**Robotic wall-climbing pool cleaner: product brief**

**Who and why**
- Owners of private pools want floor, walls and waterline cleaned without tying up the pool's own filter.
- We make pool equipment and sell 20,000 of these a year.

**What it must do**
- Clean a pool of 15 × 7.5 m, up to 3 m deep, fed by a cord from a supply 3 m back from the middle of a long side.
- Travel at 10 m/min or more, climb walls to the waterline, pass steps, and not strand on main-drain covers.
- Come down a wall on a new lane. The owner can reverse the sideways shift without tools.
- Draw 16 m³/h through a clean filter.
- Hold 1 kg of dirt when it stops, and be emptied without tools.

**Handling**
- 8.5 kg at most, dry and without cord.
- Stand on our caddy's 475 × 450 mm tray, no more than 500 mm high.
- Survive a 150 N lift while still holding water, and a 150 N pull on its cord.
- Be light enough to carry within 10 s of leaving the water.

**Supply and environment**
- Our existing transformer: 26.5 V DC at its socket, 150 W, trip at 6.3 A. It carries the switch and timer. 24 V at the machine.
- IP68 at 3 m.
- Chlorinated or salted water, and summers in the sun.

**Cost**
- Factory cost of €190 at most, without transformer.

**Our shop and suppliers**
- In house: machining, sheet metal, welding, plastics and rubber presses, assembly and test tanks.
- Outside: foundries, forges, extruders, sintering, springs, textiles, foam, electronics, motors and coating.

The designer's answer:

## What a wall asks of the machine

On a wall, the machine must press itself on and weigh almost nothing. A water jet can press it on. At 18 m³/h (5 L/s) through a 68 mm duct the water moves at 1.4 m/s, which gives at least 5 kg/s × 1.4 m/s = 7 N. The weight left under water must therefore be about 3 N, which needs a friction coefficient of 0.43. A kilogram of sand in the bag makes it 9 N, and climbing then needs a stronger jet. Some 1.3 litres of closed-cell foam in the body and lid provide about 13 N of lift. The floats lie toward the drive side, where the gear motor is.

Out of the water the loads are larger. The 150 N lift is 75 N of machine and 75 N of water in the body; the flooded rollers add 15 N.

## Layout: one box, two rollers, two tracks

An open-bottomed body holds the pump upright under the roof outlet. Water enters through two ports in the lid, passes a felt bag and leaves at the top. Two brush rollers carry the machine and scrub a strip about 280 mm wide.

The caddy sets the envelope. Axles 300 mm apart with 104 mm brushes make 404 mm of length, and the axle tips make 426 mm of width.

| Choice | Taken | Alternative, and why it loses |
|---|---|---|
| Traction | One gear motor, a belt to each roller | A second motor of the same frame adds 0.89 kg: 8.6 kg, over the limit. It also costs another motor, seal and case |
| Changing lanes | Buoyant handle set on a diagonal | Steering by two motors: the same mass and cost |
| Steps | Studded track on each side | Rollers alone: the belly is 16 mm off the floor and hangs on a step's edge |
| Pump drive | Its own motor | One shared motor needs reversing gears, since the propeller turns one way and the rollers both ways |

On a flat floor the track studs ride about 10 mm clear. A step's edge between the rollers meets them before it reaches the lid. Two castors under the lid roll over drain covers.

## Traction: 66 rpm down to 40

The gear motor gives 1.5 N·m at 66 rpm. AT5 pulleys of 15 and 25 teeth turn the rollers at 39.6 rpm, which is 12.9 m/min on a 52 mm radius. The rollers share 2.5 N·m, or 48 N at the brushes. Climbing takes 3 N plus drag from brushes and cord, so grip gives out before torque does.

The hard case is a blocked roller. The motor's 2.2 N·m peak on an 11.9 mm pitch radius pulls 185 N. Its 162° of wrap puts six whole teeth in mesh, which should bear about 167 N, an estimate still to be tested. That is too little: the current limit must drop below 2 N·m, or the belt grow wider.

The axle bushes are eccentrics of 1.2 mm throw. The fitter turns one until its belt is tight, and 24 teeth in the side plate hold the setting. The tracks are stretched on and driven by friction, with inner teeth that keep them in line.

## Moving 18 m³/h

A 65 mm propeller with a 14 mm hub and 50 mm pitch at 2,800 rpm would move 7.4 L/s without slip: 3,160 mm² × 50 mm × 46.7/s. I expect about 68% of that, 18 m³/h. Against 5 kPa the water takes about 30 W with its jet. At 45% efficiency that is 66 W, or 0.23 N·m, against 0.25 N·m rated. The drag of seal and oil comes on top and must be worked out before the motor is chosen.

The brushless motor runs in oil behind a duplex lip seal. Its aluminium cap passes the heat to the water flowing by.

## Keeping the dirt in and letting the water out

Acetal intake flaps are heavier than water and fall shut when the pump stops. The bag's corded hem hooks under a lip on the lid. Two spring tabs hold the lid, and fingers release them.

Twelve slots on the clean side of the bag total 19 cm². Silicone flaps cover them, and the pump sucks these shut. From a full body they pass 0.6 × 1.7 m/s × 19 cm², or 2 L/s. The flow falls with the level, so about 6.5 of the 7.5 litres leave in 5 s. Up to half a litre stays below the lowest slots.

## The handle lifts and steers

A sealed 48.3 mm PVC tube and a foam ring float the handle. Its pins run in lengthwise slots, and spring locks hold it 6° to either side. At the waterline the slanted float should shift the machine sideways. Pressing both locks lets the owner choose the other diagonal. The ring also slides along the tube for trim.

A 150 N lift at the middle of the 318 mm tube gives 11.9 N·m on 3,917 mm³, or 3 MPa.

## Two sealed units and a long cord

The farthest corner is 10.6 m from the middle of the long side. With 3 m of setback and 3 m of depth the cord needs 16.6 m, so I take 18.3 m. Its 1.5 mm² cores have 0.43 Ω and drop 2 V at 4.7 A, leaving about 24.5 V.

The gear motor and controller share one dry case. The motor takes 21.6 W and delivers 10.4 W. The other 11 W crosses a 3 mm gap pad at about 0.7 K/W into a stainless cap wetted by the pool. Cord and pump plug into this case through keyed M12 sockets, so either can be changed without opening it. The cord's flange has its own four screws into a ribbed tower, which keeps pull off the plug.

## Materials and processes at 20,000 a year

This volume pays for moulds. The pairs of end covers, side covers, brackets and side plates are identical pieces turned round, so each pair needs one mould shape. That serves the cost aim.

| Pieces | Material | Process and what it asks |
|---|---|---|
| Hood, grille, brackets, arms, side plates | ASA, for sun | Injection moulding; walls of 2.4 mm, drafted |
| Body, lid, drive case | ABS | Injection moulding; slides for the body's side bosses and the lid's lip |
| Tube ends, pulleys, guides, flaps, castors, locks | Acetal | Injection moulding; runs wet |
| Axle bushes | HDPE | Injection moulding |
| Brushes, tracks | TPE | Injection moulding; four radial splits for the brush |
| Drain flaps | Silicone | Rubber moulding |
| Pump cap | Aluminium A380 | Die casting, turned seats, powder coat |
| Pump can | PBT-GF30 | Injection moulding, then bored in one chucking |
| Propeller; screen | PP-GF30; PP | Injection moulding |
| Shafts | 316 stainless | Turned and ground |
| Case cap; pivot pins; bag wires | 316 stainless | Stamped; headed; bent |
| Roller and handle tubes | PVC | Sawn pipe |
| Block floats; filter bag | Foam; felt | Sawn; die cut and sewn |

Motors, belts, bearings, seals, cord, sockets and screws are bought.

## Order of assembly and service

1. Build and leak-test the drive unit and the pump, then screw both into the body.
2. Fit propeller, top panel, grille, cord and screen.
3. Fit one side plate, then rollers, drive pulleys and slack belts.
4. Close with the second plate, tension the belts, and stretch on the tracks.
5. Add the end floats, covers and handle; snap in the lid with its bag.

Tracks come off outward. Belts need one side plate removed.

## Check against the brief

| Target | Verdict |
|---|---|
| 20,000 a year | Met in the choice of processes |
| Cord reach | Met: 18.3 m against 16.6 m |
| 10 m/min | Met at rated speed: 12.9 m/min |
| Walls, steps, drain covers | To be tested; wet grip decides, and a bag of sand needs more jet |
| New lane, reversible by hand | Setting met; the drift is to be tested |
| 16 m³/h | To be tested; estimate 18 |
| Hold 1 kg; no tools | Tool-free emptying met; dirt retention to be tested |
| 8.5 kg | To be weighed; estimate 7.7 kg |
| Caddy and height | Met: 426 × 404 mm, 448 mm high with the handle up. Folded, the handle overhangs and the length is about 470 mm |
| 150 N lift | To be tested; the tube sees 3 MPa, but brackets, pivots and the lid's tabs are still to be worked out |
| 150 N on the cord | To be tested; about 50 N a screw |
| Ready to carry in 10 s | To be tested; most of the water should leave in 5 s, more slowly with a full bag; the rollers' 1.5 litres must still be timed |
| 24 V, 6.3 A | Met while the controller limits hold: 4.7 A normal, 5.5 A at most. That is 146 W of the 150 W, so the limits' tolerance must stay under 0.16 A |
| IP68 at 3 m | To be tested; lip seals ask for 45 HRC, so both 316 shafts need a hard sleeve or coat |
| Chlorine, salt, sun | To be tested; lock springs (304) and pin caps (301) should become 316 against salt, and the acetal needs a grade proven in chlorine |
| €190 | Not costed; one traction motor and shared moulds serve it |

The weak spots are the belt's teeth, tracks that may slip when slimy, and the pump cap, whose aluminium corrodes if its coat is scratched through.

design.py (build123d, millimetres) builds the pieces and their assembly, and ends with product, the parts list, where each made piece names the folder of its shop programs. Its other words: bodies: what moves as one, the first standing still; joins: how the copies of a body hold; joints: a tree, each at 0 in the pose drawn; after: joints that move first; holds_by: the pair that keeps a setting, or hand, or load; lifted: off the floor for this move; stops: copies that meet at the end of a range; couples: gears, screws, belts and cables; rolls: how it runs on the floor; springs: their two ends; cables: drawn only; order: each copy with the way it comes from, and how far; show: about six seconds of the product at work; comes_out: pulls right out; along: threaded on before the wire is fixed; in_place: wound, tied or threaded where it sits; limbs: a latch, tab or flap that bends as part of its piece; yearly: how many are made in a year; spec: the ratings, loads, sizes and flows of such a product; drives: what moves each axis; tools: tool points with their payload. Part 1 of 3:

FILE: design.py
"""Corded wall-climbing pool cleaner. x runs along the rollers, -y is the end with the label, -x the drive side."""

from functools import cache
from math import acos, atan2, cos, degrees, hypot, pi, radians, sin, sqrt, tan

from build123d import *

# Sizes that end in _x or _y count from the middle of the machine, those in _z from the floor.

wall = 2.4
seam = 0.4
lean, least = 1, 0.55  # degrees of draft: on walls, and on ribs and in bores
slope = tan(radians(lean))

# Screws: thread-forming pan heads in A4 stainless
small, small_pilot, small_hole, small_boss = 3.5, 2.8, 3.9, 7.4
large, large_pilot, large_hole, large_boss = 4.8, 3.9, 5.2, 9.6

# Rollers
axle_y, axle_z, axle_d, axle_tip_x = 150, 52, 12.7, 213
axle_flats, axle_key_d = 13, 16
axle_bore, axle_root_r, axle_boss_d, axle_rib_t, axle_rib_h = 7.4, 1.5, 11.6, 2, 6  # the stub axle's foot
wheel_tube_d, wheel_tube_wall = 63, 3  # PVC pipe
flange_x, flange_t, flange_d = 157, 3, 82
spigot_l, flood_r, flood_d, flood_count = 22, 21, 6, 4
roller_pin_x, roller_pin_angle, roller_pin_d, roller_pin_free, roller_pin_l = 149, 146.25, 4, 4.4, 70  # ISO 8752 4 x 70
outer_flange_x, outer_flange_t, outer_flange_d = 188.5, 2, 61
brush_r, brush_skin, brush_l, brush_rows, brush_bore = 52, 2.8, 156.5, 16, 61.7
fin_count, fin_pitch, fin_gap, fin_root, fin_tip = 6, 23.5, 3.5, 2.9, 1.5
nub_x, nub_d, nub_h = 149, 11, 4.5

# Tracks
track_x, track_w, track_t, track_r = 174.5, 27, 3, 28.5
tread_r = track_r + 1.3  # the wheels stretch each track by 7 mm, which is about 20 N in TPE of 85 Shore A
stud_count, stud_w, stud_h, stud_tip_x = 18, 18, 8, 207
lug_count, lug_l, lug_h, lug_w = 54, 9, 4, 3  # guide teeth
groove_w, disc_t = 4, 1.9
guide_r, guide_sleeve_r, guide_bore = 13.5, 7.6, 11.5
top_guide_y, low_guide_y, low_guide_z = 27, 56, 34.5

# Belt drive: AT5 belts, 420 long. A blocked roller pulls 185 N at the current limit, and seven teeth in mesh bear 195 N
drive_z = 107
belt_pitch, belt_w, belt_t, belt_tooth, belt_teeth = 5, 8, 1.5, 1.2, 84
drive_teeth, wheel_teeth = 15, 25
drive_r, wheel_r = (n * belt_pitch / 2 / pi - 0.61 for n in (drive_teeth, wheel_teeth))
row_w = 8.4
row_offset = groove_w / 2 + disc_t + row_w / 2
drive_flange_d, drive_waist_d = 26.6, 13
shaft_d, shaft_flat, shaft_square, journal_d = 8, 7, 6, 6
seal_track_d = 7.95  # a bearing slips over it to its seat

# Side plates and bushes
plate_x, plate_depth, plate_end_r, plate_peak_r, plate_peak_z = 198, 7, 25, 22, 99
plate_rib_h, plate_rib_t, plate_rib_top_z = 6, 2.6, 91
drain_y, drain_z = 160, 37
post_x, post_d, post_well = 160, 11, 7.2
post_spigot_l = 16  # the lower posts plug into the body
bush_flange_t, bush_flange_d, bush_seat_d, bush_x = 4, 24, 19, 191
top_bush_flange_d, top_bush_seat_d, bush_barb = 20, 13, 0.35
bush_slit_w, bush_slit_l = 1.4, 8.5
bush_tab = (2.4, 3)
bush_throw, bush_teeth, bush_tooth_h, bush_tooth_l = 1.2, 24, 1, 2  # an axle bush is an eccentric that sets the belt's tension
clip_t, clip_d, clip_groove_d = 1.5, 19, 10.5

# Hood: its middle line (y, z), and for each y the crown, and the spine's half width and height
ridge = [(0, 235), (50, 230), (100, 217.5), (135, 204), (160, 186), (177, 163), (185, 139), (188, 115), (189, 95)]
spine = [(0, 9, 70, 5), (20, 9, 67, 5), (40, 9, 57, 5), (57, 9, 45, 5.5), (78, 8.5, 35, 6), (100, 8, 29, 6), (135, 7, 24, 6), (155, 6, 22, 4), (172, 4.5, 20, 0), (190, 3, 20, 0)]
hood_x, hood_side_x, hood_corner, skirt_z = 126, 167, 20, 114
panel_x, panel_y, panel_r = 133, 131, 8
lip_l, lip_w, lip_t, lip_gap = 190, 6, 1.7, 0.4
latch_x, latch_y, latch_size, latch_pocket, latch_floor_z = 113, 108, (34, 32), (15, 20), 204.5
hatch_x, hatch_size = 118, (32, 42)
cord_x, plinth_size, plinth_h = 108, (34, 40), 3
vent_x, vent_z, vent_pitch, vent_size, vent_angle, vent_pad = 97.5, 184.5, 5.5, (19, 2.6), 14, (29, 23)
end_wells = [(-103, 162), (103, 162)]
end_well_d, mid_well_z, mid_well_size, end_boss_y = 10.6, 185, (15, 10), 105
grip_x, grip_z, grip_size = 93.5, 124.5, (41, 8)
label_z, label_size, label_r, label_t, label_y, label_tilt = 147, (140, 57), 115, 0.3, 183.6, 16
scoop_x, scoop_r, arch_x, shelf_z, cove_r = 146, 1500, 145, 147, 17
arch = [(104, shelf_z), (107, 160), (93, 184), (64, 208), (0, 228)]
skirt = [(230, skirt_z + 1), (150, skirt_z - 1, 30), (111, 133, 2), (116, 144.7, 1.5)]
side_well_y, side_well_z, side_well_d, side_boss_x = 107, 188, 9.6, 134
side_hole_y, side_hole_z, side_hole_d = 84, 163, 5
side_slit = ((120, 186), (135, 177))
corner_vents = [((117, 134), (137, 122.5)), ((120, 139), (137, 129.5)), ((125, 143), (137, 136.5))]
corner_field, corner_field_deep = [(114.5, 133.5, 2), (140, 118, 2.5), (140, 138, 2.5), (123, 147, 2)], 0.6
brow_y, brow_groove = 40, 0.8
corner_y, corner_z, corner_size, corner_floor_x = 176, 124, (11, 14), 148.5

# Outlet
grille_d, grille_z, grille_rim_z, grille_top_z = 108, 232, 237.5, 252
grille_rings = [(5, 16.5, 8), (19, 32, 16)]  # inner and outer radius, number of slots
grille_bar, grille_seat, grille_notch, outlet_post = 2.2, 4.4, (1.6, 8), 34
duct_d = 68

# Handle, in its own frame: x along the pivots, h above them
pivot_z, handle_h, handle_turn, handle_tilt = 186.5, 204, -6, -10
handle_tube_d, handle_tube_wall = 48.3, 2.5
socket_mouth_x, socket_depth, socket_d = 135, 24, 54
hub_x, hub_face_x, hub_r = 170, 206, 12
arm_rows = [(0, 205.5, 11, 0), (25, 206, 13, 2.5), (58, 207, 15, 6), (96, 206.5, 17, 7.5), (134, 204.5, 19, 6.5), (166, 200, 21.5, 3.5), (187, 195.5, 23.5, 0.7), (handle_h, 190, 24, 0)]  # h, outer x, half width, bow
arm_crown = [(10, 185, 22.3), (18, 179, 17.5), (23, 172.5, 11), (25, 167, 5.5)]  # the blade flows over the socket's end: height above the grip, outer x, half width
arm_edge = [(hub_x, 11), (180, 27), (189, 57), (189, 95), (180, 133), (161, 163), (socket_mouth_x, 178.5)]
arm_cross_h, arm_cross_angle, arm_hollow_drop = 88, 32, 16
float_x, float_d, float_t = 73, 114, 30
pin_d, pin_head_d, pin_head_t, cap_d, cap_h = 6, 12, 2, 10.5, 3.5
pin_groove_d, pin_groove_w, cap_sheet = 5.2, 1, 0.35
shoe_t, tongue_l = 2.8, 16
swing = (-77, 81)  # until the ring float lies on an end cover

# Handle brackets and locks
bracket_r, bracket_y, bracket_z, bracket_top_z, bracket_corner, bracket_heel = 167, 65, 148, 214, 30, 11
slot_y, slot_h = 47, 7.2
bracket_screws = [(y * s, z) for y, z in ((33, 203.5), (42, 159.5)) for s in (-1, 1)]
bracket_boss_x, bracket_well_d = 158, 10
lug_rows = [(147, 62.5, 171), (163, 60, 170.6), (176, 51.5, 170), (185, 39, 169), (189, 29, 168)]  # x, half width, top
notch_y, ledge_z, window_z = 22.3, 152, 172
lock_x, lock_travel = 185, 6
catch_w, catch_h, heel_w = 6, 4.5, 18
stem_size, stem_top_z, stem_rib_y, stem_rib_z = (3, 14), 203, 4, 193.5  # guides the lock over 40 mm, so that it can't cock
anvil_y, anvil_size = 26.5, (35, 9)  # backs the pivot pin while its cap is pressed on
spring_x, spring_z, spring_d, spring_wire, spring_free = 154, 149.9, 8, 0.7, 27

# Body
body_x, body_y, body_z, roof_z, body_r, body_t = 144, 92.5, 19, 200, 22, 3.2
ear_size, cheek_x, cheek_size = (90, 20), 122, (27, 20)
# The floats leave about 3 N of weight under water, and lie toward the drive side to carry the gear motor.
float_size, float_at, float_squeeze, pocket_y = (160, 81, 38), (-50, 133.5), 2, 114
motor_float_size, motor_float_x, motor_pocket_h = (85, 92, 26), -91.5, 12
tower_bore, tower_z, tower_rib = 18, 223, (64, 2, 9)
anchor_size, anchor_t, anchor_screw, boot_d, boot_z, cord_d = (25, 29), 4, (8.5, 10.5), 15, 231, 9
valve_y, valve_z, valve_slot, valve_pitch, valve_slots = 32.5, 34, (22, 7.5), 10, 3
valve_t, valve_lap, valve_stud_d, valve_stud_y, valve_stud_z, valve_open = 1.5, 3, 3.5, 8, 62.5, 22
screen_y, screen_z, screen_x, screen_t, screen_r = 53.8, 55, 136.5, 2, 17.5
screen_screws = [(x, y) for x in (-70, 70) for y in (-60, 60)]
mesh_hole, mesh_pitch, mesh_columns, mesh_rows = 9.5, 14, 18, 8
screen_rib_pitch, screen_rib_count, screen_rib_y, screen_rib_t, screen_rib_l = 3 * mesh_pitch, 3, 41, 3.4, 130
tab_w, tab_t, tab_root, tab_h, tab_screw_h, tab_screw_y, tab_hook, tab_boss_l = 34, 2.2, 24, 39, 32, 10, 2.5, 9

# Bottom lid and filter bag
rim_gap, rim_z, rim_t, rim_lip = 5.3, 28.7, 2, 2.5
brim_room = 0.3  # the lid lies on the tabs' hooks, and goes this much further in, so that they can spring under it
port_x, port_y, port_size, port_z = 49, 57, (92, 26), 34
flap_t, flap_pin, flap_open, flap_bearing = 1.6, 3, 75, 53.5
castor_x, castor_d, castor_w, castor_pin, castor_pin_l = -24, 22, 8, 4, 24
keeper_offset, keeper_head, keeper_l = 4.8, 10, 9.5
wire_d, wire_x, wire_y, wire_top_z, wire_r, wire_dip, wire_dip_x, wire_boss_z = 3, 121, 76, 184, 8, 55, (28, 56), 40
bag_x, bag_y, bag_t, bag_top_z, bag_lobe_y, bag_low_z, bag_r = 126, 83.5, 1.5, 192, 56, 53, 22
elastic_w, elastic_t, elastic_cord = 10, 1, 5
wire_spring = 5  # degrees by which the legs are bent further than they sit
lid_float_size, lid_float_x, lid_float_r, lid_float_hole, lid_float_screw_x = (140, 76, 12), -54, 8, 10, 45
float_washer = (20, 4.3, 1)

# Pump
pump_z, cap_t, cap_flange_d = 176, 4, 80
can_bore, can_t, can_h, can_flange_t, can_screw_r, can_screw_angle = 66, 2.6, 72, 4.4, 43, 20
cap_spigot_l, cap_ring_d, ring_cord, ring_groove_w, ring_depth = 6, 70, 2.5, 3.4, 2
bearing_d, bearing_w, seal_d, seal_w = 22, 7, 19, 7  # ISO 15 608; DIN 3760 8 x 19 x 7
ball_circle, ball_d = 15, 4
bearing_seat_d = 22.02  # G7: the bearings are pressed on their shafts first, and slide into their seats
wave_washer_size, wave_washer_gap = (21.4, 17.6, 0.25), 1.5  # under the lower bearing, which floats
top_bearing_z, low_bearing_z, nose_d, nose_h, nose_bore = 170, 105.5, 29, 12, 16
stator_z, stator_d, stator_bore, stator_l, winding_h, rotor_d, rotor_bore = 118, 65, 36, 30, 10, 35.2, 10
stator_seat_d = stator_d + 0.1  # bored in one chucking with the lower bearing's seat and the cap's register
propeller_z, propeller_h, propeller_d, propeller_hub_d, propeller_pitch, blade_count, blade_angle = 202, 20, 65, 14, 50, 3, 96
lead_at, lead_d, well_d, well_l, potting_l, ferrule_size = (22, 0), 6, 10, 16, 14, (8, 5)
fill_at, fill_d, fill_boss_l, fill_washer = (0, 22), 5, 5, (10, 5.3, 1)

# Drive unit: x is the machine's, v counts up from the drive axis
case_mouth_x, case_floor_x, case_nose_x, case_t = 50.5, 135.6, 159.5, 3
case_size, case_v, case_r = (71, 90), 8, 12.5
case_flange, case_flange_r, case_flange_t, case_cap_t, case_cap_hole, case_screw = (91, 110), 5, 4.4, 3, 4.5, (39.6, 49.1)
case_mounts = [(u, v) for u in (-12, 12) for v in (-27, 27)]
gear_x, gear_size, gear_l, gear_holes, motor_d, motor_l = 122, 60, 24, 49.5, 48, 45
heat_pad_d, heat_pad_t = 44, 3
drive_bearing_x, coupling_d, coupling_l, motor_shaft_l, socket_bore = 141, 16, 14.5, 13, 8.02
socket_u, socket_v, socket_thread, socket_hole, socket_l, socket_flange, socket_barrel = 23, -27.5, 12, 12.2, 11, 4, 9
socket_cord, socket_groove, plug_d, plug_l = 1.5, 1.15, 16, 40
board_v, board_t, board_size, board_notch, board_ear, board_plug_y, rail_l = 33.5, 1.6, (84.5, 70), (15, 58), 5, 21, 50

sides = (-1, 1)
halves = (Rot(0, 0, 180), Location())


def side(x):
    """A plane on the +x side: across it y, up z."""
    return Plane.YZ.offset(x)


def front(y):
    """A plane on the -y end: across it x, up z."""
    return Plane.XZ.offset(y)


def level(z):
    return Plane.XY.offset(z)


def both(*points):
    """The points, and their mirror images across the first axis' zero."""
    return [(s * u, v) for u, v in points for s in (-1, 1)]


def four(u, v):
    return both((u, -v), (u, v))


def mix(rows, at):
    """The row that lies between two of a table's rows."""
    a, b = next(((a, b) for a, b in zip(rows, rows[1:]) if at <= b[0]), rows[-2:])
    return [u + (v - u) * (at - a[0]) / (b[0] - a[0]) for u, v in zip(a[1:], b[1:])]


def outline(*points, on=Plane.XZ):
    """A closed sketch through the points; a third number rounds that corner."""
    with BuildSketch() as sketch:
        with BuildLine():
            Polyline(*(p[:2] for p in points), close=True)
        make_face()
        for u, v, r in (p for p in points if len(p) == 3):
            fillet(sketch.vertices().sort_by_distance((u, v))[0], r)
    face = sketch.face()
    return on * (face if face.normal_at().Z > 0 else -face)


def peg(d, length, draft=lean):
    """A drafted pin or hole that stands on z = 0 with diameter d. A negative length hangs down, a negative draft widens."""
    cone = Solid.make_cone(d / 2, d / 2 - abs(length) * tan(radians(draft)), abs(length)) if draft else Solid.make_cylinder(d / 2, abs(length))
    return cone if length > 0 else Rot(180, 0, 0) * cone


def pilot(depth, d=small_pilot):
    """The cored hole in which a screw forms its thread."""
    return peg(d + 0.1, depth, least)


def pad(size, r, length, draft=lean):
    """The same with a rounded oblong for its foot."""
    less = abs(length) * tan(radians(draft))
    with BuildPart() as block:
        for z, inset in ((0, 0), (length, less)):
            with BuildSketch(level(z)):
                if r:
                    RectangleRounded(size[0] - 2 * inset, size[1] - 2 * inset, max(r - inset, 0.2))
                else:
                    Rectangle(size[0] - 2 * inset, size[1] - 2 * inset)
        loft(ruled=True)
    return block.part


def tube(outer, inner, length):
    with BuildPart() as ring:
        with BuildSketch():
            Circle(outer / 2)
            Circle(inner / 2, mode=Mode.SUBTRACT)
        extrude(amount=length)
    return ring.part


def cord_loop(size, r, d):
    """A round cord that lies along a rounded oblong."""
    with BuildPart() as loop:
        with BuildSketch():
            RectangleRounded(size[0] + d, size[1] + d, r + d / 2)
            RectangleRounded(size[0] - d, size[1] - d, r - d / 2, mode=Mode.SUBTRACT)
        extrude(amount=d / 2, both=True)
        fillet(loop.edges().filter_by(Plane.XY), d / 2 - 0.05)
    return loop.part


def put(shape, on, *points, mode=Mode.ADD):
    """Adds the shape to the piece that is being built, at each point of a plane."""
    add([on.location * Pos(*p) * shape for p in points or [(0, 0)]], mode=mode)


def cut(shape, on, *points):
    put(shape, on, *points, mode=Mode.SUBTRACT)


def wrap(wheels, more=0):
    """The path of a band round wheels (y, z, radius), listed counterclockwise."""
    ways = [atan2(b[1] - a[1], b[0] - a[0]) - acos((a[2] - b[2]) / hypot(b[0] - a[0], b[1] - a[1])) for a, b in zip(wheels, wheels[1:] + wheels[:1])]
    on = lambda w, a: (w[0] + (w[2] + more) * cos(a), w[1] + (w[2] + more) * sin(a))
    edges = []
    for k, w in enumerate(wheels):
        start, turn = ways[k - 1], (ways[k] - ways[k - 1]) % (2 * pi)
        edges.append(Edge.make_three_point_arc(on(w, start), on(w, start + turn / 2), on(w, start + turn)))
        edges.append(Edge.make_line(on(w, ways[k]), on(wheels[(k + 1) % len(wheels)], ways[k])))
    return Wire(edges)


def stations(path, count, start=0.0):
    """Even places along a band: x runs along it, y points out of the loop."""
    spots = [(start + k / count) % 1 for k in range(count)]
    return [Location(path @ s, (0, 0, degrees(atan2((path % s).Y, (path % s).X)) + 180)) for s in spots]


# ---------------------------------------------------------------- Hood


@cache
def ridge_line():
    return Edge.make_spline([(0, -y, z) for y, z in ridge[:0:-1]] + [(0, y, z) for y, z in ridge])


@cache
def ribs_of_hood(count):
    """Even places along the ridge: the point, its outward normal, and the row of the spine there."""
    line = ridge_line()
    return [(line @ (k / count), Vector(0, -(line % (k / count)).Z, (line % (k / count)).Y), mix(spine, abs((line @ (k / count)).Y))) for k in range(count + 1)]


@cache
def hood_face(inset, first, last):
    """A stretch of the hood's skin with its raised spine, inset below the outside."""
    flank = [(-9, 1), (-4.5, 0.86), (0, 0.5), (4.5, 0.14), (9, 0)]
    marks = [17, 28, 37, 41.5, 46, 50.5, 55, 63, 78, 98, 120, 142]
    sections = []
    for point, normal, (crown, half, high) in ribs_of_hood(56)[first : last + 1]:
        inner, outer = half + flank[0][0], half + flank[-1][0]
        across = [(inner * 0.4, 1), (inner * 0.72, 1), *((half + d, h) for d, h in flank), *((outer + (marks[-1] - outer) * f, 0) for f in (0.1, 0.27, 0.5, 0.75, 1))]
        across = [(-x, h) for x, h in across[::-1]] + [(0, 1)] + across
        points = [point + Vector(x, 0, 0) + normal * (high * h - crown * (x / hood_x) ** 2 - inset) for x, h in across]
        sections.append(Wire([Edge.make_spline(points, parameters=[-m for m in marks[::-1]] + [0] + marks)]))
    return Shell.make_loft(sections).face()


@cache
def under_top(inset):
    """All that lies under the top of the hood."""
    return Solid.extrude(hood_face(inset, 11, 45), (0, 0, -70))


@cache
def behind_end(inset):
    """All that lies behind the front of the hood."""
    return Solid.extrude(hood_face(inset, 0, 17), (0, 125, 0))


def panel_plan(grow=0):
    return Pos(0, 0, 180) * pad((2 * (panel_x + grow), 2 * (panel_y + grow)), panel_r + grow, 80, 0)


def lip_plan(start, width, more=0):
    return Compound([turn * Pos(0, start + width / 2, 180) * pad((lip_l + 2 * more, width), 0, 50, 0) for turn in halves])


latches, latch_pockets = four(latch_x, latch_y), four(latch_x - 4, latch_y - 1)


def make_top_panel():
    with BuildPart() as pads:
        put(pad(latch_size, 6, 30), level(195), *latches)
        add(under_top(-0.8), mode=Mode.INTERSECT)
    with BuildPart() as plinth:
        put(pad(plinth_size, 6, 30, 3), level(215), (cord_x, 0))
        add(under_top(-plinth_h), mode=Mode.INTERSECT)
    with BuildPart() as marks:
        put(pad(hatch_size, 4, 30, 0), level(215), (-hatch_x, 0))
        cut(pad((hatch_size[0] + 4, hatch_size[1] - 2), 3, 30, 0), level(215), (-hatch_x - 3, 0))
        put(peg(10, 30, -lean), level(215), (-hatch_x - 1, 0))
        put(pad((7, 14), 2, 30, -lean), level(195), *four(latch_x + 10, latch_y - 3))
        add(under_top(0.7), mode=Mode.SUBTRACT)
    with BuildPart() as rebates:
        add(lip_plan(panel_y, lip_w + 1, 1))
        add(under_top(wall + lip_gap), mode=Mode.SUBTRACT)
    with BuildPart() as lips:  # reach under the end covers
        add(lip_plan(panel_y - 2, lip_w + 2))
        add(under_top(wall / 2), mode=Mode.INTERSECT)
        add([under_top(wall + lip_gap + lip_t), rebates.part], mode=Mode.SUBTRACT)
    with BuildPart() as room:
        add(under_top(wall))
        cut(peg(grille_d + 2 * wall, 20, -lean), level(grille_z - wall))
        cut(pad([s + 2 * wall for s in latch_pocket], 2 + wall, 20, -3), level(latch_floor_z - wall), *latch_pockets)
    with BuildPart() as panel:
        add(under_top(0))
        add(panel_plan(), mode=Mode.INTERSECT)
        add([pads.part, plinth.part])
        add(room.part, mode=Mode.SUBTRACT)
        add(lips.part)
        add(marks.part, mode=Mode.SUBTRACT)
        cut(peg(grille_d + seam, 20, -lean), level(grille_z))
        cut(pad(latch_pocket, 2, 20, -3), level(latch_floor_z), *latch_pockets)
        cut(pad((7, 6), 0, 10, 0), level(latch_floor_z - 5), *four(latch_x - 1, latch_y - 6.5))
        cut(peg(duct_d + 2 * wall + 1, 10, 0), level(grille_z - 5))
        cut(peg(small_hole, 10, 0), level(grille_z - 5), *four(outlet_post, outlet_post))
        cut(pad([s + 0.6 for s in anchor_size], 4.3, 20, -lean), level(tower_z - 3), (cord_x, 0))
        cut(pad((12, 9), 4, 30, -lean), level(210), (-panel_x, 0))  # cord notch of the spare hatch
    return panel.part


label_plane = Plane((0, -label_y, label_z), x_dir=(1, 0, 0), z_dir=(0, -cos(radians(label_tilt)), sin(radians(label_tilt))))


def label_drum(more):
    """The cylinder on which the label lies."""
    return label_plane.location * Pos(0, 0, -label_r) * Rot(0, 90, 0) * Pos(0, 0, -100) * peg(2 * (label_r + more), 200, 0)


def end_cover_wells(grow=0, reach=0):
    """The three screw wells, or with grow the tubes round them."""
    with BuildPart() as wells:
        floor = front(end_boss_y + wall - reach)
        put(peg(end_well_d + 2 * grow, 85, -lean), floor, *end_wells)
        put(pad((mid_well_size[0] + 2 * grow, mid_well_size[1] + 2 * grow), 3.5 + grow, 85, -lean), floor, (0, mid_well_z))
    return wells.part


def make_end_cover():
    half, high = vent_pad[0] / 2, vent_pad[1] / 2
    with BuildPart() as pads:
        for s in sides:
            corners = [(s * vent_x + u, vent_z + v + s * u * tan(radians(vent_angle)), 4) for u, v in ((-half, -high), (half, -high), (half, high), (-half, high))]
            extrude(outline(*corners, on=front(135)), 40, taper=lean)
        add(behind_end(-0.6), mode=Mode.INTERSECT)
    with BuildPart() as land:
        with BuildSketch(front(165)):
            with Locations((0, label_z)):
                Ellipse(label_size[0] / 2 + 2, label_size[1] / 2 + 1)
        extrude(amount=30)
        add(label_drum(0), mode=Mode.INTERSECT)
    with BuildPart() as grips:
        put(pad(grip_size, 3, 25, -lean), front(170), *both((grip_x, grip_z)))
        add(behind_end(1.1), mode=Mode.SUBTRACT)
    with BuildPart() as tubes:
        add(end_cover_wells(1.8, wall))
        add(behind_end(wall / 2), mode=Mode.INTERSECT)
    with BuildPart() as cover:
        add(behind_end(0))
        with Locations((0, -panel_y - seam, skirt_z)):
            Box(2 * hood_x - seam, 80, 120, align=(Align.CENTER, Align.MAX, Align.MIN), mode=Mode.INTERSECT)
        add([pads.part, land.part])
        add(behind_end(wall), mode=Mode.SUBTRACT)
        add(tubes.part)
        add([grips.part, end_cover_wells()], mode=Mode.SUBTRACT)
        for s in sides:
            cut(Rot(0, 0, s * vent_angle) * pad(vent_size, 1.2, 50, 0), front(125), *((s * vent_x, vent_z + k * vent_pitch) for k in (-1, 0, 1)))
        cut(peg(small_hole, 8, 0), front(end_boss_y - 2), *end_wells, (0, mid_well_z))
    return cover.part


def make_label():
    """Blank oval of self-adhesive vinyl, bent to the cover; z points out of it."""
    with BuildPart() as label:
        with BuildSketch(level(-10)):
            Ellipse(label_size[0] / 2, label_r * sin(label_size[1] / 2 / label_r))
        extrude(amount=15)
        with Locations((0, 0, -label_r)):
            Cylinder(label_r + label_t, 200, rotation=(0, 90, 0), mode=Mode.INTERSECT)
            Cylinder(label_r, 200, rotation=(0, 90, 0), mode=Mode.SUBTRACT)
    return label.part


@cache
def shoulder(inset):
    """The hood's side from the seam outward: the ridge narrows over a quarter ellipse."""
    ribs, sections = ribs_of_hood(28), []
    end_y = ridge[-2][0] - spine[-1][1]
    for angle in (-4 if inset else 0, 10, 22, 34, 46, 58, 70, 80, 86):
        x = hood_x + seam / 2 + (hood_side_x - hood_x - inset) * sin(radians(angle))
        narrow = 1 - (hood_corner - inset) * (1 - cos(radians(angle))) / (end_y - inset)
        points = [p - n * (row[0] * (x / hood_x) ** 2 + inset) for p, n, row in ribs]
        points = [Vector(x, p.Y * narrow, p.Z) for p in points]
        sections.append(Wire([Edge.make_spline(points, parameters=list(range(len(points)))), Edge.make_line(points[-1], points[0])]))
    return Solid.make_loft(sections)


@cache
def scoop(inset):
    """What the hollow for the handle takes out of the shoulder."""
    x, z, r = scoop_x - inset, shelf_z + 1 - inset, cove_r + inset
    with BuildPart() as hollow:
        centre = Axis((scoop_x + scoop_r, 0, 0), (0, 0, 1))
        revolve(outline((x, 250), (x, z + 1, r), (190, z - 1.5), (190, 250)).rotate(centre, -8), centre, 16)
        for x, grow in ((arch_x - inset, inset), (180, inset + 35 * slope)):
            points = [(y + grow * (y > 0), z + (grow if k > 1 else -grow * (k == 0))) for k, (y, z) in enumerate(arch)]
            with BuildSketch(side(x)):
                with BuildLine():
                    bow = Spline(*points, *((-y, z) for y, z in points[-2::-1]))
                    Line(bow @ 1, bow @ 0)
                make_face()
        loft(ruled=True)
    return hollow.part


@cache
def side_hollow(inset):
    """The side cover as a solid, inset from its outside."""
    with BuildPart() as solid:
        add(shoulder(inset))
        add(scoop(inset), mode=Mode.SUBTRACT)
        size = (corner_size[0] + 2 * inset + 10, corner_size[1] + 2 * inset)
        cut(pad(size, 1.5 + inset, 30, -lean), side(corner_floor_x - inset), *both((corner_y + 5, corner_z)))
        cut(peg(side_well_d + 1.5 * inset, 30, -lean), side(side_boss_x + wall - inset), *both((side_well_y, side_well_z)))
    return solid.part


def under_skirt():
    """All that lies below the side cover's lower edge."""
    with BuildPart() as under:
        extrude(outline(*skirt, *((-p[0], *p[1:]) for p in skirt[::-1]), (-skirt[0][0], 40), (skirt[0][0], 40), on=side(hood_x - 1)), 80, taper=0.6)
    return under.part


def make_side_cover():
    with BuildPart() as marks:  # the fields round the corner vents, and the seams that end the brow over the bracket
        for s in sides:
            extrude(outline(*((s * y, z, r) for y, z, r in corner_field), on=side(hood_side_x - 5)), 10, taper=-lean)
        put(pad((brow_groove, 20), 0, 20, -least), side(panel_x), *both((brow_y, bracket_top_z + 14)))
        add(side_hollow(corner_field_deep), mode=Mode.SUBTRACT)
    with BuildPart() as cover:
        add(side_hollow(0))
        add(side_hollow(wall), mode=Mode.SUBTRACT)
        add([under_skirt(), panel_plan(seam)], mode=Mode.SUBTRACT)
        add(marks.part, mode=Mode.SUBTRACT)
        with BuildSketch(side(side_boss_x - 1)):
            for a, b in [side_slit, *corner_vents]:
                for s in (-1, 1):
                    with Locations(((a[0] + b[0]) / 2 * s, (a[1] + b[1]) / 2)):
                        SlotOverall(hypot(b[0] - a[0], b[1] - a[1]), 2.6, rotation=s * degrees(atan2(b[1] - a[1], b[0] - a[0])))
            with Locations(*both((side_hole_y, side_hole_z))):
                Circle(side_hole_d / 2)
            with Locations(*both((side_well_y, side_well_z))):
                Circle(small_hole / 2)
            with Locations(*bracket_screws):
                Circle(large_boss / 2 + 0.7)
            with Locations(*both((anvil_y, pivot_z))):
                RectangleRounded(anvil_size[0] + 1.4, anvil_size[1] + 1.4, 3)
        extrude(amount=40, mode=Mode.SUBTRACT)
        cut(pad((3.5, 10), 0, 6, 0), side(corner_floor_x - wall - 1), *both((corner_y - 2.5, corner_z + 1)))
    return cover.part


def grille_dome(inset):
    rise, r = grille_top_z - grille_rim_z, grille_d / 2
    sphere = (r * r + rise * rise) / (2 * rise)
    edge = r - inset
    with BuildPart() as dome:
        with BuildSketch(Plane.XZ):
            with BuildLine():
                top = grille_top_z - grille_z - sphere
                arc = RadiusArc((0, top + sphere - inset), (edge - 0.15, top + sqrt((sphere - inset) ** 2 - (edge - 0.15) ** 2)), sphere - inset)
                Polyline(arc @ 1, (edge, -inset), (0, -inset), arc @ 0)
            make_face()
        revolve(axis=Axis.Z)
    return dome.part


def make_grille():
    screws = four(outlet_post, outlet_post)
    with BuildPart() as room:
        add(grille_dome(wall))
        cut(peg(11.6, 20, -lean), level(0), *screws)
    with BuildPart() as grille:
        add(grille_dome(0))
        add(room.part, mode=Mode.SUBTRACT)
        for inner, outer, count in grille_rings:
            with BuildSketch():
                Circle(outer)
                Circle(inner, mode=Mode.SUBTRACT)
                with PolarLocations(outer / 2, count):
                    Rectangle(outer + 2, grille_bar, mode=Mode.SUBTRACT)
            extrude(amount=25, mode=Mode.SUBTRACT)
        cut(peg(7.8, 20, -lean), level(grille_seat), *screws)
        cut(peg(small_hole, grille_seat, -least), level(0), *screws)
        cut(pad((2 * grille_notch[0], grille_notch[1]), 0.8, 10, -lean), level(grille_seat), (-grille_d / 2, 0))  # for a blade to lift it
    return grille.part


# ---------------------------------------------------------------- Handle


@cache
def bracket_solid(inset):
    """The bracket as a solid, inset from its outside."""
    y, low, high = bracket_y - inset, bracket_z + inset, bracket_top_z - inset
    with BuildPart() as solid:
        back = side(arch_x - inset / 2)
        extrude(outline((-y, low, bracket_heel - inset), (y, low, bracket_heel - inset), (y, high, bracket_corner - inset), (-y, high, bracket_corner - inset), on=back), 25, taper=lean)
        Cylinder(bracket_r - inset, 500, rotation=(0, 0, 180), mode=Mode.INTERSECT)
        fillet(solid.faces().sort_by(Axis.X)[-1].edges(), 4.5 - inset)
    with BuildPart() as lugs:
        for k, (x, half, top) in enumerate(lug_rows):
            foot = bracket_z + 0.6 + (x - arch_x) * slope / 2 + inset
            with BuildSketch(side(x - inset * (k + 1) / len(lug_rows))):
                with Locations((0, (foot + top - inset) / 2)):
                    RectangleRounded(2 * (half - inset), top - inset - foot, 9 - inset)
        loft()
        if inset:
            cut(pad((2 * (notch_y + inset), 60), 0, 40, -lean), side(sqrt((bracket_r - inset) ** 2 - (notch_y + inset) ** 2) - 1), (0, ledge_z))
    return solid.part + lugs.part


stem_x = arch_x + 0.55 + stem_size[0] / 2


def make_bracket():
    with BuildPart() as bosses:
        put(peg(bracket_well_d + 3.6, 35, -lean), side(bracket_boss_x), *bracket_screws)
        put(pad((1.4, 24), 0, 35, -least), side(bracket_boss_x + 1), *bracket_screws[2:])
        put(pad((1.2, 24), 0, 35, -least), side(stem_x + stem_size[0] / 2 + 0.1), *both((stem_rib_y, stem_rib_z + 12)))
        add(bracket_solid(wall / 2), mode=Mode.INTERSECT)
    with BuildPart() as bracket:
        add(bracket_solid(0))
        add(bracket_solid(wall), mode=Mode.SUBTRACT)
        add(bosses.part)
        cut(pad((spring_d + 0.6, 3), 0, spring_x + spring_d / 2 + 0.3 - arch_x, least), side(arch_x), (0, spring_z + 1.45))  # the spring's seat
        cut(pad((2 * notch_y, window_z - ledge_z), 0.3, 35, -least), side(bracket_r - 6), (0, (window_z + ledge_z) / 2))
        with BuildSketch(side(arch_x)):
            with Locations((0, pivot_z)):
                SlotOverall(2 * slot_y, slot_h)
        extrude(amount=30, mode=Mode.SUBTRACT)
        cut(peg(bracket_well_d, 35, -lean), side(bracket_boss_x + wall), *bracket_screws[2:])
        cut(peg(bracket_well_d, 10, -lean), side(bracket_boss_x + 3), *bracket_screws[:2])
        cut(peg(large_hole, 10, 0), side(bracket_boss_x - 1), *bracket_screws)
    return bracket.part


lock_z = ledge_z + lock_travel


def lock_solid(inset):
    back, y = arch_x + 0.3, notch_y - 0.3
    with BuildPart() as solid:
        put(pad((lock_x - back - 2 * inset, 2 * (y - inset)), 3 - inset, window_z - lock_z), level(lock_z - inset), ((lock_x + back) / 2, 0))
    return solid.part


def make_handle_lock():
    """It has a tooth for each of the handle's two diagonals. Pressed down, it lets the shoe slide."""
    with BuildPart() as lock:
        add(lock_solid(0))
        add([Rot(0, 0, s * handle_turn) * Pos(shoe_x + shoe_t / 2, 0, window_z) * pad((2.4, catch_w), 0, catch_h) for s in sides])
        put(pad((2, 2 * notch_y + 4), 0, 9), level(lock_z), (bracket_r - wall - 3.2, 0))  # ears behind the bracket's face
        put(pad(stem_size, 0.6, stem_top_z - window_z, least), level(window_z), (stem_x, 0))
        add(lock_solid(2), mode=Mode.SUBTRACT)
        put(peg(spring_d - 2 * spring_wire - 0.6, -6), level(window_z - 2), (spring_x, 0))
        cut(peg(3, 6), level(window_z - 8), (spring_x, 0))
    return lock.part


spring_l = window_z - 2 - spring_z


def make_lock_spring():
    with BuildPart() as spring:
        with BuildSketch():
            Circle(spring_d / 2)
            Circle(spring_d / 2 - spring_wire, mode=Mode.SUBTRACT)
        extrude(amount=spring_l)
    return spring.part


def arm_blade(inset):
    """The arm's blade: D-shaped sections that are open toward the middle."""
    sections, start = [], socket_mouth_x - 5
    for h, x, half, bow in arm_rows + [(handle_h + up * (1 - 2 * inset / socket_d), x, half, 0) for up, x, half in arm_crown]:
        x, half = x - inset, half - inset
        nose = min(1.15 * half, 6 + h / 5 - inset / 2)
        back = half + (x - nose - start) * slope
        curve = [(x - nose, half), *((x + nose / 3, s * (half - 4 / 3 * nose * slope)) for s in (1, -1)), (x - nose, -half)]
        corners = [(u, bow + v, h) for u, v in (curve[-1], (start, -back), (start, back), curve[0])]
        round_side = Edge.make_bezier(*((u, bow + v, h) for u, v in curve))
        sections.append(Wire([round_side, *(Edge.make_line(a, b) for a, b in zip(corners, corners[1:]))]))
    return Solid.make_loft(sections)


def arm_head(inset):
    """The socket as a solid, inset from its outside."""
    r, start, end = socket_d / 2 - inset, socket_mouth_x - 2, socket_mouth_x + socket_depth
    with BuildPart() as head:
        revolve(outline((start, 0), (start, r), (end + 2 - inset / 2, r - 0.5, 1.5), (end + 5.5 - inset / 2, r - 4.5), (end + 5.5 - inset / 2, 0), on=Plane.XY), Axis.X)
    return Pos(0, 0, handle_h) * Rot(-90, 0, 0) * head.part


def arm_bore():
    """The seat of the tube."""
    seat, end = handle_tube_d / 2 + 0.05, socket_mouth_x + socket_depth
    with BuildPart() as bore:
        revolve(outline((socket_mouth_x - 1, 0), (socket_mouth_x - 1, seat + 1.2), (socket_mouth_x + 0.8, seat + 0.25), (end, seat), (end, 0), on=Plane.XY), Axis.X)
    return Pos(0, 0, handle_h) * Rot(90, 0, 0) * bore.part


def arm_inside(shift=0):
    """All that lies inboard of the arm's open edge."""
    edge = [(x + shift, h) for x, h in arm_edge]
    with BuildPart() as inside:
        with BuildSketch(Plane.XZ):
            with BuildLine():
                Spline(*edge)
                Polyline(edge[-1], (edge[-1][0], 300), (50, 300), (50, -60), (edge[0][0], -60), edge[0])
            make_face()
        extrude(amount=80, both=True)
    return inside.part


@cache
def make_right_arm():
    middle = [(0, 0), (0, 13), *((bow, h) for h, _, _, bow in arm_rows[2:-1])]
    with BuildPart() as ribs:
        for x, half in ((socket_mouth_x, 0.5), (hub_face_x + 2, 1.2)):
            with BuildSketch(side(x)):
                with BuildLine():
                    flanks = [Spline(*((y + s * half, h) for y, h in middle)) for s in (-1, 1)]
                    for end in (0, 1):
                        Line(flanks[0] @ end, flanks[1] @ end)
                make_face()
        loft(ruled=True)
        for s in (-1, 1):
            put(Rot(0, 0, s * arm_cross_angle) * pad((1.2, 80), 0, 30, -least), side(hub_x + 12), (mix(arm_rows, arm_cross_h)[-1], arm_cross_h))
    with BuildPart() as room:
        add(arm_blade(wall))
        put(peg(2 * (hub_r - wall), hub_face_x - hub_x - wall + 1), side(hub_x - 1))
        cut(peg(socket_d - 2, 80, -least), side(socket_mouth_x - 6), (0, handle_h))
        cut(pad((socket_d, 2 * arm_hollow_drop), 0, 80, -least), side(socket_mouth_x - 6), (0, handle_h))
        add(ribs.part, mode=Mode.SUBTRACT)
        cut(peg(pin_d + 4, 45, -least), side(hub_x - 2))
    with BuildPart() as tunnel:
        put(peg(handle_tube_d - 2.9, 50, least), side(socket_mouth_x + socket_depth), (0, handle_h))
        add(arm_blade(wall), mode=Mode.INTERSECT)
    with BuildPart() as arm:
        add(arm_blade(0))
        add(arm_head(0))
        revolve(outline((hub_x - 2, 0), (hub_x - 2, hub_r + 0.1), (hub_face_x, hub_r - 0.5, 5), (hub_face_x, 0), on=Plane.XY), Axis.X)
        add([room.part, arm_bore(), tunnel.part], mode=Mode.SUBTRACT)
        add(arm_inside(), mode=Mode.SUBTRACT)
        cut(peg(pin_d + 0.15, 50, -least), side(hub_x - 3))
        cut(peg(cap_d + 0.5, 8, -lean), side(hub_face_x - 1.5))
    return arm.part


def make_left_arm():
    with BuildPart() as arm:
        add(make_right_arm())
        mirror(about=Plane.YZ, mode=Mode.REPLACE)
    return arm.part


def make_handle_tube():
    with BuildPart() as tube:
        with BuildSketch(Plane.YZ):
            Circle(handle_tube_d / 2)
            Circle(handle_tube_d / 2 - handle_tube_wall, mode=Mode.SUBTRACT)
        extrude(amount=socket_mouth_x + socket_depth, both=True)
    return tube.part


float_bore = handle_tube_d - 3.3  # it grips, and is pushed along to trim the machine


def make_ring_float():
    with BuildPart() as ring:
        with BuildSketch(Plane.YZ):
            Circle(float_d / 2)
            Circle(float_bore / 2, mode=Mode.SUBTRACT)
        extrude(amount=float_t / 2, both=True)
    return ring.part


shoe_x = bracket_r + 0.05


def make_pivot_shoe():
    """Its tongue runs in the bracket's slot; its fork takes a tooth of the lock. z points outward."""
    with BuildPart() as shoe:
        add(peg(2 * hub_r, shoe_t))
        put(pad((heel_w, 8), 0, shoe_t, 0), Plane.XY, (0, window_z + 4.4 - pivot_z))  # the fork
        cut(pad((catch_w + 0.4, 2 * catch_h + 0.6), 0, shoe_t, 0), Plane.XY, (0, window_z - pivot_z))
        add(pad((tongue_l, slot_h - 0.3), 2.5, -2.2, 0))
        cut(peg(pin_d + 0.2, 10, 0), level(-4))
        cut(pad((3, slot_h), 0, -3, 0), level(0))
    return shoe.part


pin_x = bracket_r - wall - 0.2
cap_x = hub_face_x - 1.3
pin_l = cap_x + cap_h - 0.6 - pin_x
pin_groove_z = cap_x + cap_sheet + 0.05 - pin_groove_w - pin_x


def make_pivot_pin():
    with BuildPart() as pin:
        r, head = pin_d / 2, pin_head_d / 2
        revolve(outline((0, -pin_head_t), (head, -pin_head_t, 0.6), (head, 0, 0.3), (r, 0), (r, pin_l - 0.5), (r - 0.3, pin_l), (0, pin_l)), Axis.Z)
        cut(tube(pin_d + 1, pin_groove_d, pin_groove_w), level(pin_groove_z))
    return pin.part


def make_pin_cap():
    with BuildPart() as cap:
        teeth, r, t = pin_groove_d / 2 + 0.02, cap_d / 2, cap_sheet
        revolve(outline((teeth, 0), (r, 0), (r, cap_h, 1.5), (0, cap_h), (0, cap_h - t), (r - t, cap_h - t, 1.5 - t), (r - t, t), (teeth, t)), Axis.Z)
        with BuildSketch():
            with PolarLocations(r / 2 + 0.5, 6):
                Rectangle(r, 0.8)
        extrude(amount=cap_h - 1.5, mode=Mode.SUBTRACT)  # six spring fingers
    return cap.part


# ---------------------------------------------------------------- Running gear: round pieces have their axis along z, which points outward

guides = both((top_guide_y, drive_z), (low_guide_y, low_guide_z))
axles, bush_seats = both((axle_y, axle_z)), both((axle_y, axle_z - bush_throw))
plate_wheels = [(axle_y, axle_z, plate_end_r), (0, plate_peak_z, plate_peak_r), (-axle_y, axle_z, plate_end_r)]
track_wheels = [(top_guide_y, drive_z, guide_r), (-top_guide_y, drive_z, guide_r), (-axle_y, axle_z, track_r), (-low_guide_y, low_guide_z, guide_r), (low_guide_y, low_guide_z, guide_r), (axle_y, axle_z, track_r)]


def plate_solid(inset):
    with BuildPart() as solid:
        extrude(side(plate_x - plate_depth - inset) * Face(wrap(plate_wheels, -inset)), plate_depth, dir=(1, 0, 0), taper=2)
        fillet(solid.faces().sort_by(Axis.X)[-1].edges(), 3.5 - inset)
    return solid.part


def serration(play=0):
    """The teeth that keep an axle bush as it was set."""
    radii = [bush_seat_d / 2 + 0.05 - play + bush_tooth_h * (k % 2) for k in range(2 * bush_teeth)]
    return outline(*((r * cos(k * pi / bush_teeth), r * sin(k * pi / bush_teeth)) for k, r in enumerate(radii)), on=Plane.XY)


def make_side_plate():
    inner_x, post_l = plate_x - wall, plate_x - wall - post_x
    with BuildPart() as plate:
        add(plate_solid(0))
        add(plate_solid(wall), mode=Mode.SUBTRACT)
        put(pad((2 * axle_y - bush_flange_d - 4, plate_rib_t), 0, plate_rib_h, 3), side(plate_x), (0, axle_z + 2))
        put(pad((plate_rib_t, plate_rib_top_z - axle_z - 2), 0, plate_rib_h - 0.1, 3), side(plate_x), (0, (plate_rib_top_z + axle_z + 2) / 2))
        put(peg(bush_seat_d + 5.6, bush_x - inner_x), side(inner_x), *bush_seats)
        put(peg(top_bush_seat_d + 4.4, bush_x - inner_x), side(inner_x), (0, drive_z))
        put(peg(post_d, post_l, -least), side(post_x), *guides)
        put(peg(post_d, -post_spigot_l, least), side(post_x), *guides[2:])
        put(pad((guide_bore + 4, 1.4), 0, track_x + track_w / 2 + 0.3 - inner_x), side(inner_x), *guides)  # keep the guides in line
        cut(peg(post_well, 40, -least), side(post_x + 3), *guides[:2])
        cut(peg(small_hole, 4, 0), side(post_x), *guides[:2])
        cut(peg(post_well, post_l + post_spigot_l, least), side(post_x - post_spigot_l), *guides[2:])
        for d, places in ((bush_seat_d, bush_seats), (top_bush_seat_d, [(0, drive_z)])):
            cut(peg(d, plate_depth, 0), side(bush_x), *places)
        extrude([side(plate_x).location * Pos(*at) * serration() for at in bush_seats], -bush_tooth_l - 0.2, mode=Mode.SUBTRACT)
        with BuildSketch(side(inner_x)):
            for y, z in both((drain_y, drain_z)):
                with Locations((y, z)):
                    SlotOverall(11, 4, rotation=25 * y / drain_y)
        extrude(amount=wall, mode=Mode.SUBTRACT)
    return plate.part


def make_axle_bush():
    """Turned by its tab until the belt is tight, then pushed home into the plate's teeth. The axle's clip keeps it there."""
    r, seat, rim, back = axle_d / 2 + 0.15, bush_seat_d / 2 - 0.1, bush_flange_d / 2, bush_x - plate_x
    with BuildPart() as bush:
        revolve(outline((0, back), (seat - 0.4, back), (seat - 0.1, back + 0.8), (seat, 0), (0, 0)).moved(Pos(0, -bush_throw)), Axis((0, -bush_throw, 0), (0, 0, 1)))
        extrude(Pos(0, -bush_throw) * serration(0.05), -bush_tooth_l, taper=lean)
        revolve(outline((0, 0), (rim, 0), (rim - 0.15, bush_flange_t, 1), (0, bush_flange_t)), Axis.Z)
        put(pad(bush_tab, 0.6, bush_flange_t - 1), level(0), (0, rim + 0.6))
        revolve(outline((0, back), (r + 0.5, back), (r + 0.07, back + 0.5), (r, 0), (r + 0.05, bush_flange_t), (0, bush_flange_t)), Axis.Z, mode=Mode.SUBTRACT)
    return bush.part


def bush_slits():
    """Two crossed slits with round ends, from the pulley bush's inner end."""
    mouth, half = bush_x - plate_x - 2, bush_slit_w / 2
    root = half - bush_slit_l * tan(radians(least))
    with BuildPart() as slits:
        for on in (Plane.XZ, Plane.YZ):
            extrude(outline((-half, mouth), (half, mouth), (root, mouth + bush_slit_l, 0.5), (-root, mouth + bush_slit_l, 0.5), on=on), top_bush_seat_d / 2 + 1, both=True)
    return slits.part


def make_pulley_bush():
    """Four barbed fingers hold it in the plate's peak."""
    r, seat, rim, back = journal_d / 2 + 0.15, top_bush_seat_d / 2 + 0.03, top_bush_flange_d / 2, bush_x - plate_x
    barb = [(seat - 0.43, back - 2), (seat + bush_barb, back - 0.6), (seat + bush_barb, back - 0.05), (seat, back - 0.05)]
    with BuildPart() as bush:
        revolve(outline((r + 0.4, back - 2), *barb, (seat, 0), (rim, 0), (rim - 0.15, bush_flange_t, 1), (r, bush_flange_t), (r, 0), (r + 0.09, back - 1.6)), Axis.Z)
        put(pad(bush_tab, 0.6, bush_flange_t - 1), level(0), *((0, s * (rim + 0.6)) for s in sides))
        add(bush_slits(), mode=Mode.SUBTRACT)
    return bush.part


clip_x = plate_x + bush_flange_t + 0.3


def make_axle_clip():
    with BuildPart() as clip:
        with BuildSketch():
            Circle(clip_d / 2)
            Circle(clip_groove_d / 2 + 0.05, mode=Mode.SUBTRACT)
            mouth = clip_groove_d / 2 - 0.4
            add(outline((-mouth, 0), (-mouth, -3.5), (-mouth - 2, -clip_d / 2), (mouth + 2, -clip_d / 2), (mouth, -3.5), (mouth, 0), on=Plane.XY), mode=Mode.SUBTRACT)
        extrude(amount=clip_t)
    return clip.part


def keyed(play=0):
    """The axle's driving section, with two flats."""
    with BuildSketch() as section:
        Circle(axle_key_d / 2 + play)
        Rectangle(2 * axle_key_d, axle_flats + 2 * play, mode=Mode.INTERSECT)
    return section.sketch


spigot_r = wheel_tube_d / 2 - wheel_tube_wall
row_x = track_x - groove_w / 2 - disc_t - row_w


def roller_pin_hole(z, d=roller_pin_d):
    return front(-roller_pin_l / 2).location * Pos(0, z) * peg(d, roller_pin_l, 0)


def make_tube_end():
    """Spigot, flange, track seat and stub axle in one; z is the machine's x. A boss and four ribs behind the axle carry the belt's pull to the spigot."""
    r, face, start = axle_d / 2, flange_x + flange_t, flange_x - spigot_l
    groove, shoulder_x, back = clip_groove_d / 2, outer_flange_x + outer_flange_t, level(row_x - 3)
    with BuildPart() as end:
        revolve(outline(
            (spigot_r - 2.8, start), (spigot_r - 0.8, start), (spigot_r - 0.2, start + 1), (spigot_r + 0.02, start + 8), (spigot_r + 0.02, flange_x), (spigot_r + 3, flange_x), (flange_d / 2, flange_x + 0.4), (flange_d / 2, face - 0.3, 1),
            (tread_r, face + 0.2), (tread_r, row_x - 0.8), (10, row_x), (r, row_x), (r, clip_x), (groove, clip_x), (groove, clip_x + clip_t + 0.1), (r, clip_x + clip_t + 0.1),
            (r, axle_tip_x, 5.8), (0, axle_tip_x), (0, axle_tip_x - 3), (2.8, axle_tip_x - 3, 2.5), (axle_bore / 2, row_x - 3.2), (spigot_r - 3.3, row_x - 3.8, 1),
        ), Axis.Z)
        extrude(level(row_x) * keyed(), shoulder_x - row_x)
        fillet([e for e in end.edges().filter_by_position(Axis.Z, row_x - 0.01, row_x + 0.01) if hypot((e @ 0.5).X, (e @ 0.5).Y) < axle_key_d / 2 + 0.1], axle_root_r)
        put(peg(axle_boss_d, -axle_rib_h), back)
        for turn in (0, 90):
            put(Rot(0, 0, turn) * pad((2 * spigot_r - 4, axle_rib_t), 0, -axle_rib_h), back)
        cut(peg(axle_bore, shoulder_x + 1 - row_x + 3.2), level(row_x - 3.2))
        cut(peg(axle_bore, -axle_rib_h, -lean), level(row_x - 3.2))
        with PolarLocations(flood_r, flood_count, 45):
            add(Pos(0, 0, row_x - 5) * peg(flood_d, 5), mode=Mode.SUBTRACT)  # the tube floods and drains through these
        add(roller_pin_hole(roller_pin_x), mode=Mode.SUBTRACT)
    return end.part


def toothed(teeth, r):
    """An AT5 pulley's section."""
    with BuildSketch() as section:
        Circle(r)
        with PolarLocations(r, teeth):
            add(outline((0.2, -1.95), (0.2, 1.95), (-belt_tooth, 1.32), (-belt_tooth, -1.32), on=Plane.XY), mode=Mode.SUBTRACT)
    return section.sketch


def make_wheel_pulley():
    """Half of a two-row pulley, with one wall of the track's groove; z = 0 is the middle of the track."""
    disc, top = groove_w / 2, groove_w / 2 + disc_t
    with BuildPart() as pulley:
        revolve(outline((0, 0), (10.7, 0), (10.75, disc), (tread_r - 0.6, disc), (tread_r, disc + 0.6), (tread_r, top), (0, top)), Axis.Z)
        extrude(level(top) * toothed(wheel_teeth, wheel_r), row_w, taper=least)
        revolve(outline((10.6, top), (wheel_r - 3.6, top), (wheel_r - 3.4, top + row_w), (10.4, top + row_w)), Axis.Z, mode=Mode.SUBTRACT)
        extrude(keyed(0.1), top, mode=Mode.SUBTRACT)
        extrude(level(top + row_w) * keyed(0.15), -row_w, taper=lean, mode=Mode.SUBTRACT)
        extrude(level(top + row_w) * keyed(axle_root_r), -axle_root_r, taper=45, mode=Mode.SUBTRACT)  # clears the axle's root
    return pulley.part

def make_outer_flange():
    """z = 0 bears on the pulley."""
    seat = outer_flange_x - (2 * track_x - row_x)
    top = seat + outer_flange_t
    with BuildPart() as flange:
        revolve(outline((0, 0), (tread_r, 0), (tread_r + 0.05, seat), (outer_flange_d / 2, seat), (outer_flange_d / 2 - 0.05, top, 0.8), (track_r - 2.4, top), (track_r - 2.5, seat), (10.2, seat), (10.1, top), (0, top)), Axis.Z)
        extrude(keyed(0.1), top, mode=Mode.SUBTRACT)
    return flange.part


def make_wheel_tube():
    with BuildPart() as tube:
        with BuildSketch():
            Circle(wheel_tube_d / 2)
            Circle(spigot_r, mode=Mode.SUBTRACT)
        extrude(amount=flange_x, both=True)
        add([roller_pin_hole(s * roller_pin_x) for s in sides], mode=Mode.SUBTRACT)
    return tube.part


def make_brush():
    """Half of a roller's brush, from the middle of the machine outward. The roller's pin passes between two rows of fins."""
    root, step = wheel_tube_d / 2 + brush_skin, 360 / brush_rows
    blade = outline((root - 0.5, -fin_root / 2), (brush_r, -fin_tip / 2), (brush_r, fin_tip / 2), (root - 0.5, fin_root / 2), on=Plane.XY)
    length = fin_count * fin_pitch
    fins, nubs = [], []
    for row in range(brush_rows):
        turn = Rot(0, 0, row * step - 90)
        gaps = [0, *(g for k in range(fin_count) if 0 < (g := (k + (0, 0.5, 0.25, 0.75)[row % 4] * (k < fin_count)) * fin_pitch) < length - 5), length]
        fins += [turn * Pos(0, 0, a + fin_gap / 2) * Solid.extrude(blade, (0, 0, b - a - fin_gap)) for a, b in zip(gaps, gaps[1:]) if b - a > fin_gap + 1]
        if row % (brush_rows // 2):
            ball = (nub_d**2 / 4 + nub_h**2) / (2 * nub_h)
            nubs.append(Rot(0, 0, (row - 0.5) * step - 90) * Pos(root + nub_h - ball, 0, nub_x) * Rot(0, 90, 0) * Solid.make_sphere(ball, angle1=0))
    with BuildPart() as brush:
        add(peg(2 * root, brush_l, 0))
        add(fins + nubs)
        add(peg(brush_bore, brush_l, 0), mode=Mode.SUBTRACT)
        add(Rot(0, 0, -step / 2) * roller_pin_hole(roller_pin_x, roller_pin_free), mode=Mode.SUBTRACT)
    return brush.part


def track_stations(count):
    """Even places round the track, the first at its peak."""
    path = wrap(track_wheels)
    return stations(path, count, (path.edges()[0].length + top_guide_y) / path.length)


def track_hollows():
    """The ribs are cored from the inboard side."""
    return [at * Pos(0, 5.5, -track_w / 2) * pad((8, 4), 1.9, track_w - 2, 0.5) for at in track_stations(stud_count)]


def make_track():
    """Unstretched; z = 0 is its middle, x and y are the machine's y and z."""
    path, half = wrap(track_wheels), track_w / 2
    with BuildPart() as stud:
        with BuildSketch(level(-half)):
            with Locations((0, track_t + 0.5)):
                Ellipse(stud_w / 2, stud_h - 0.5)
            with Locations((0, 0.6)):
                Rectangle(stud_w + 2, stud_h + 4, align=(Align.CENTER, Align.MIN), mode=Mode.INTERSECT)
        extrude(amount=track_w)
        for z, w, h in ((half, stud_w - 2.5, stud_h + 0.1), (half + 7, stud_w - 4, stud_h), (stud_tip_x - track_x, 8.5, 7.5)):
            with BuildSketch(level(z)):
                with Locations((0, 2.2 + h / 2)):
                    RectangleRounded(w, h, h * 0.42)
        loft()
    with BuildPart() as lug:
        with BuildSketch():
            with Locations((0, 0.8)):
                Ellipse(lug_l / 2, lug_h + 0.8)
                Rectangle(lug_l, 2 * lug_h, align=(Align.CENTER, Align.MIN), mode=Mode.SUBTRACT)
        extrude(amount=lug_w / 2, both=True)
    with BuildPart() as track:
        extrude(Face(wrap(track_wheels, track_t)), half, both=True)
        add([at * stud.part for at in track_stations(stud_count)])
        extrude(Face(path), track_w, both=True, mode=Mode.SUBTRACT)
        add(track_hollows(), mode=Mode.SUBTRACT)
        add([at * lug.part for at in track_stations(lug_count)])
    return track.part


def make_guide_roller():
    half, gap = track_w / 2, groove_w / 2
    profile = [(guide_sleeve_r, gap - 0.15), (guide_r, gap + 0.1, 0.5), (guide_r, gap + disc_t - 0.3, 0.5), (guide_sleeve_r, gap + disc_t - 0.05), (guide_sleeve_r, half)]
    with BuildPart() as roller:
        revolve(outline(*((p[0], -p[1], *p[2:]) for p in profile[::-1]), *profile, (guide_bore / 2 + 0.25, half), (guide_bore / 2, -half)), Axis.Z)
    return roller.part


def flatted(play=0):
    """An 8 mm shaft's section with its flat."""
    with BuildSketch() as section:
        Circle(shaft_d / 2 + play)
        with Locations((0, shaft_flat - shaft_d / 2 + play)):
            Rectangle(shaft_d, shaft_d, align=(Align.CENTER, Align.MIN), mode=Mode.SUBTRACT)
    return section.sketch


def squared(play=0):
    """The drive shaft's section with its four flats."""
    with BuildSketch() as section:
        Circle(seal_track_d / 2 + play)
        Rectangle(shaft_square + 2 * play, shaft_square + 2 * play, mode=Mode.INTERSECT)
    return section.sketch


def make_drive_pulley():
    """Half of the two-row pulley; z = 0 is the middle of the track."""
    start, top, half = groove_w / 2 + disc_t, groove_w / 2 + disc_t + row_w, track_w / 2
    with BuildPart() as pulley:
        add(peg(drive_waist_d, start, -lean))
        extrude(level(top) * toothed(drive_teeth, drive_r), -row_w, taper=least)
        put(peg(drive_flange_d, half - top, 0), level(top))
        revolve(outline((6.4, start + 2.2), (8.1, start + 2.2), (8.3, half), (6.2, half)), Axis.Z, mode=Mode.SUBTRACT)
        extrude(squared(0.17), half, taper=least, mode=Mode.SUBTRACT)
    return pulley.part


belt_wheels = [(0, drive_z, drive_r), (-top_guide_y, drive_z, guide_sleeve_r + belt_tooth), (-axle_y, axle_z, wheel_r)]


def make_belt():
    """The front belt as it lies; x and y are the machine's y and z."""
    path = wrap(belt_wheels)
    tooth = outline((-1.85, 0.1), (-1.25, -belt_tooth), (1.25, -belt_tooth), (1.85, 0.1), on=Plane.XY)
    free = lambda p: all(hypot(p.X - y, p.Y - z) > r + 3 for y, z, r in belt_wheels[::2])
    with BuildPart() as belt:
        with BuildSketch():
            add(Face(wrap(belt_wheels, belt_t)))
            add(Face(path), mode=Mode.SUBTRACT)
            add([at * tooth for at in stations(path, belt_teeth) if free(at.position)])  # teeth in mesh left out
        extrude(amount=belt_w / 2, both=True)
    return belt.part


# ---------------------------------------------------------------- Body


def wall_x(z):
    """The outside of the body's drafted side wall."""
    return body_x - (z - body_z) * slope


def wall_y(z):
    return body_y - (z - body_z) * slope


def body_solid(inset):
    with BuildPart() as solid:
        put(pad((2 * (body_x - inset), 2 * (body_y - inset)), body_r - inset, roof_z - body_z - inset), level(body_z))
        fillet(solid.faces().sort_by(Axis.Z)[-1].edges(), 5 - inset)
    return solid.part


def boss(d, tip, base=body_x - 8):
    """A boss that stands on a wall and narrows toward its tip, to be put on the plane of the tip."""
    return peg(d, base - tip, -lean)


posts = four(outlet_post, outlet_post)
end_bosses = [*end_wells, (0, mid_well_z)]
tab_screws = both((tab_screw_y, body_z + tab_screw_h))
anchor_screws = [(cord_x + x, y) for x, y in four(*anchor_screw)]
valve_rows = [valve_z + k * valve_pitch for k in range(valve_slots)]
float_pocket, motor_pocket = ([s - float_squeeze for s in size] for size in (float_size[::2], motor_float_size[:2]))
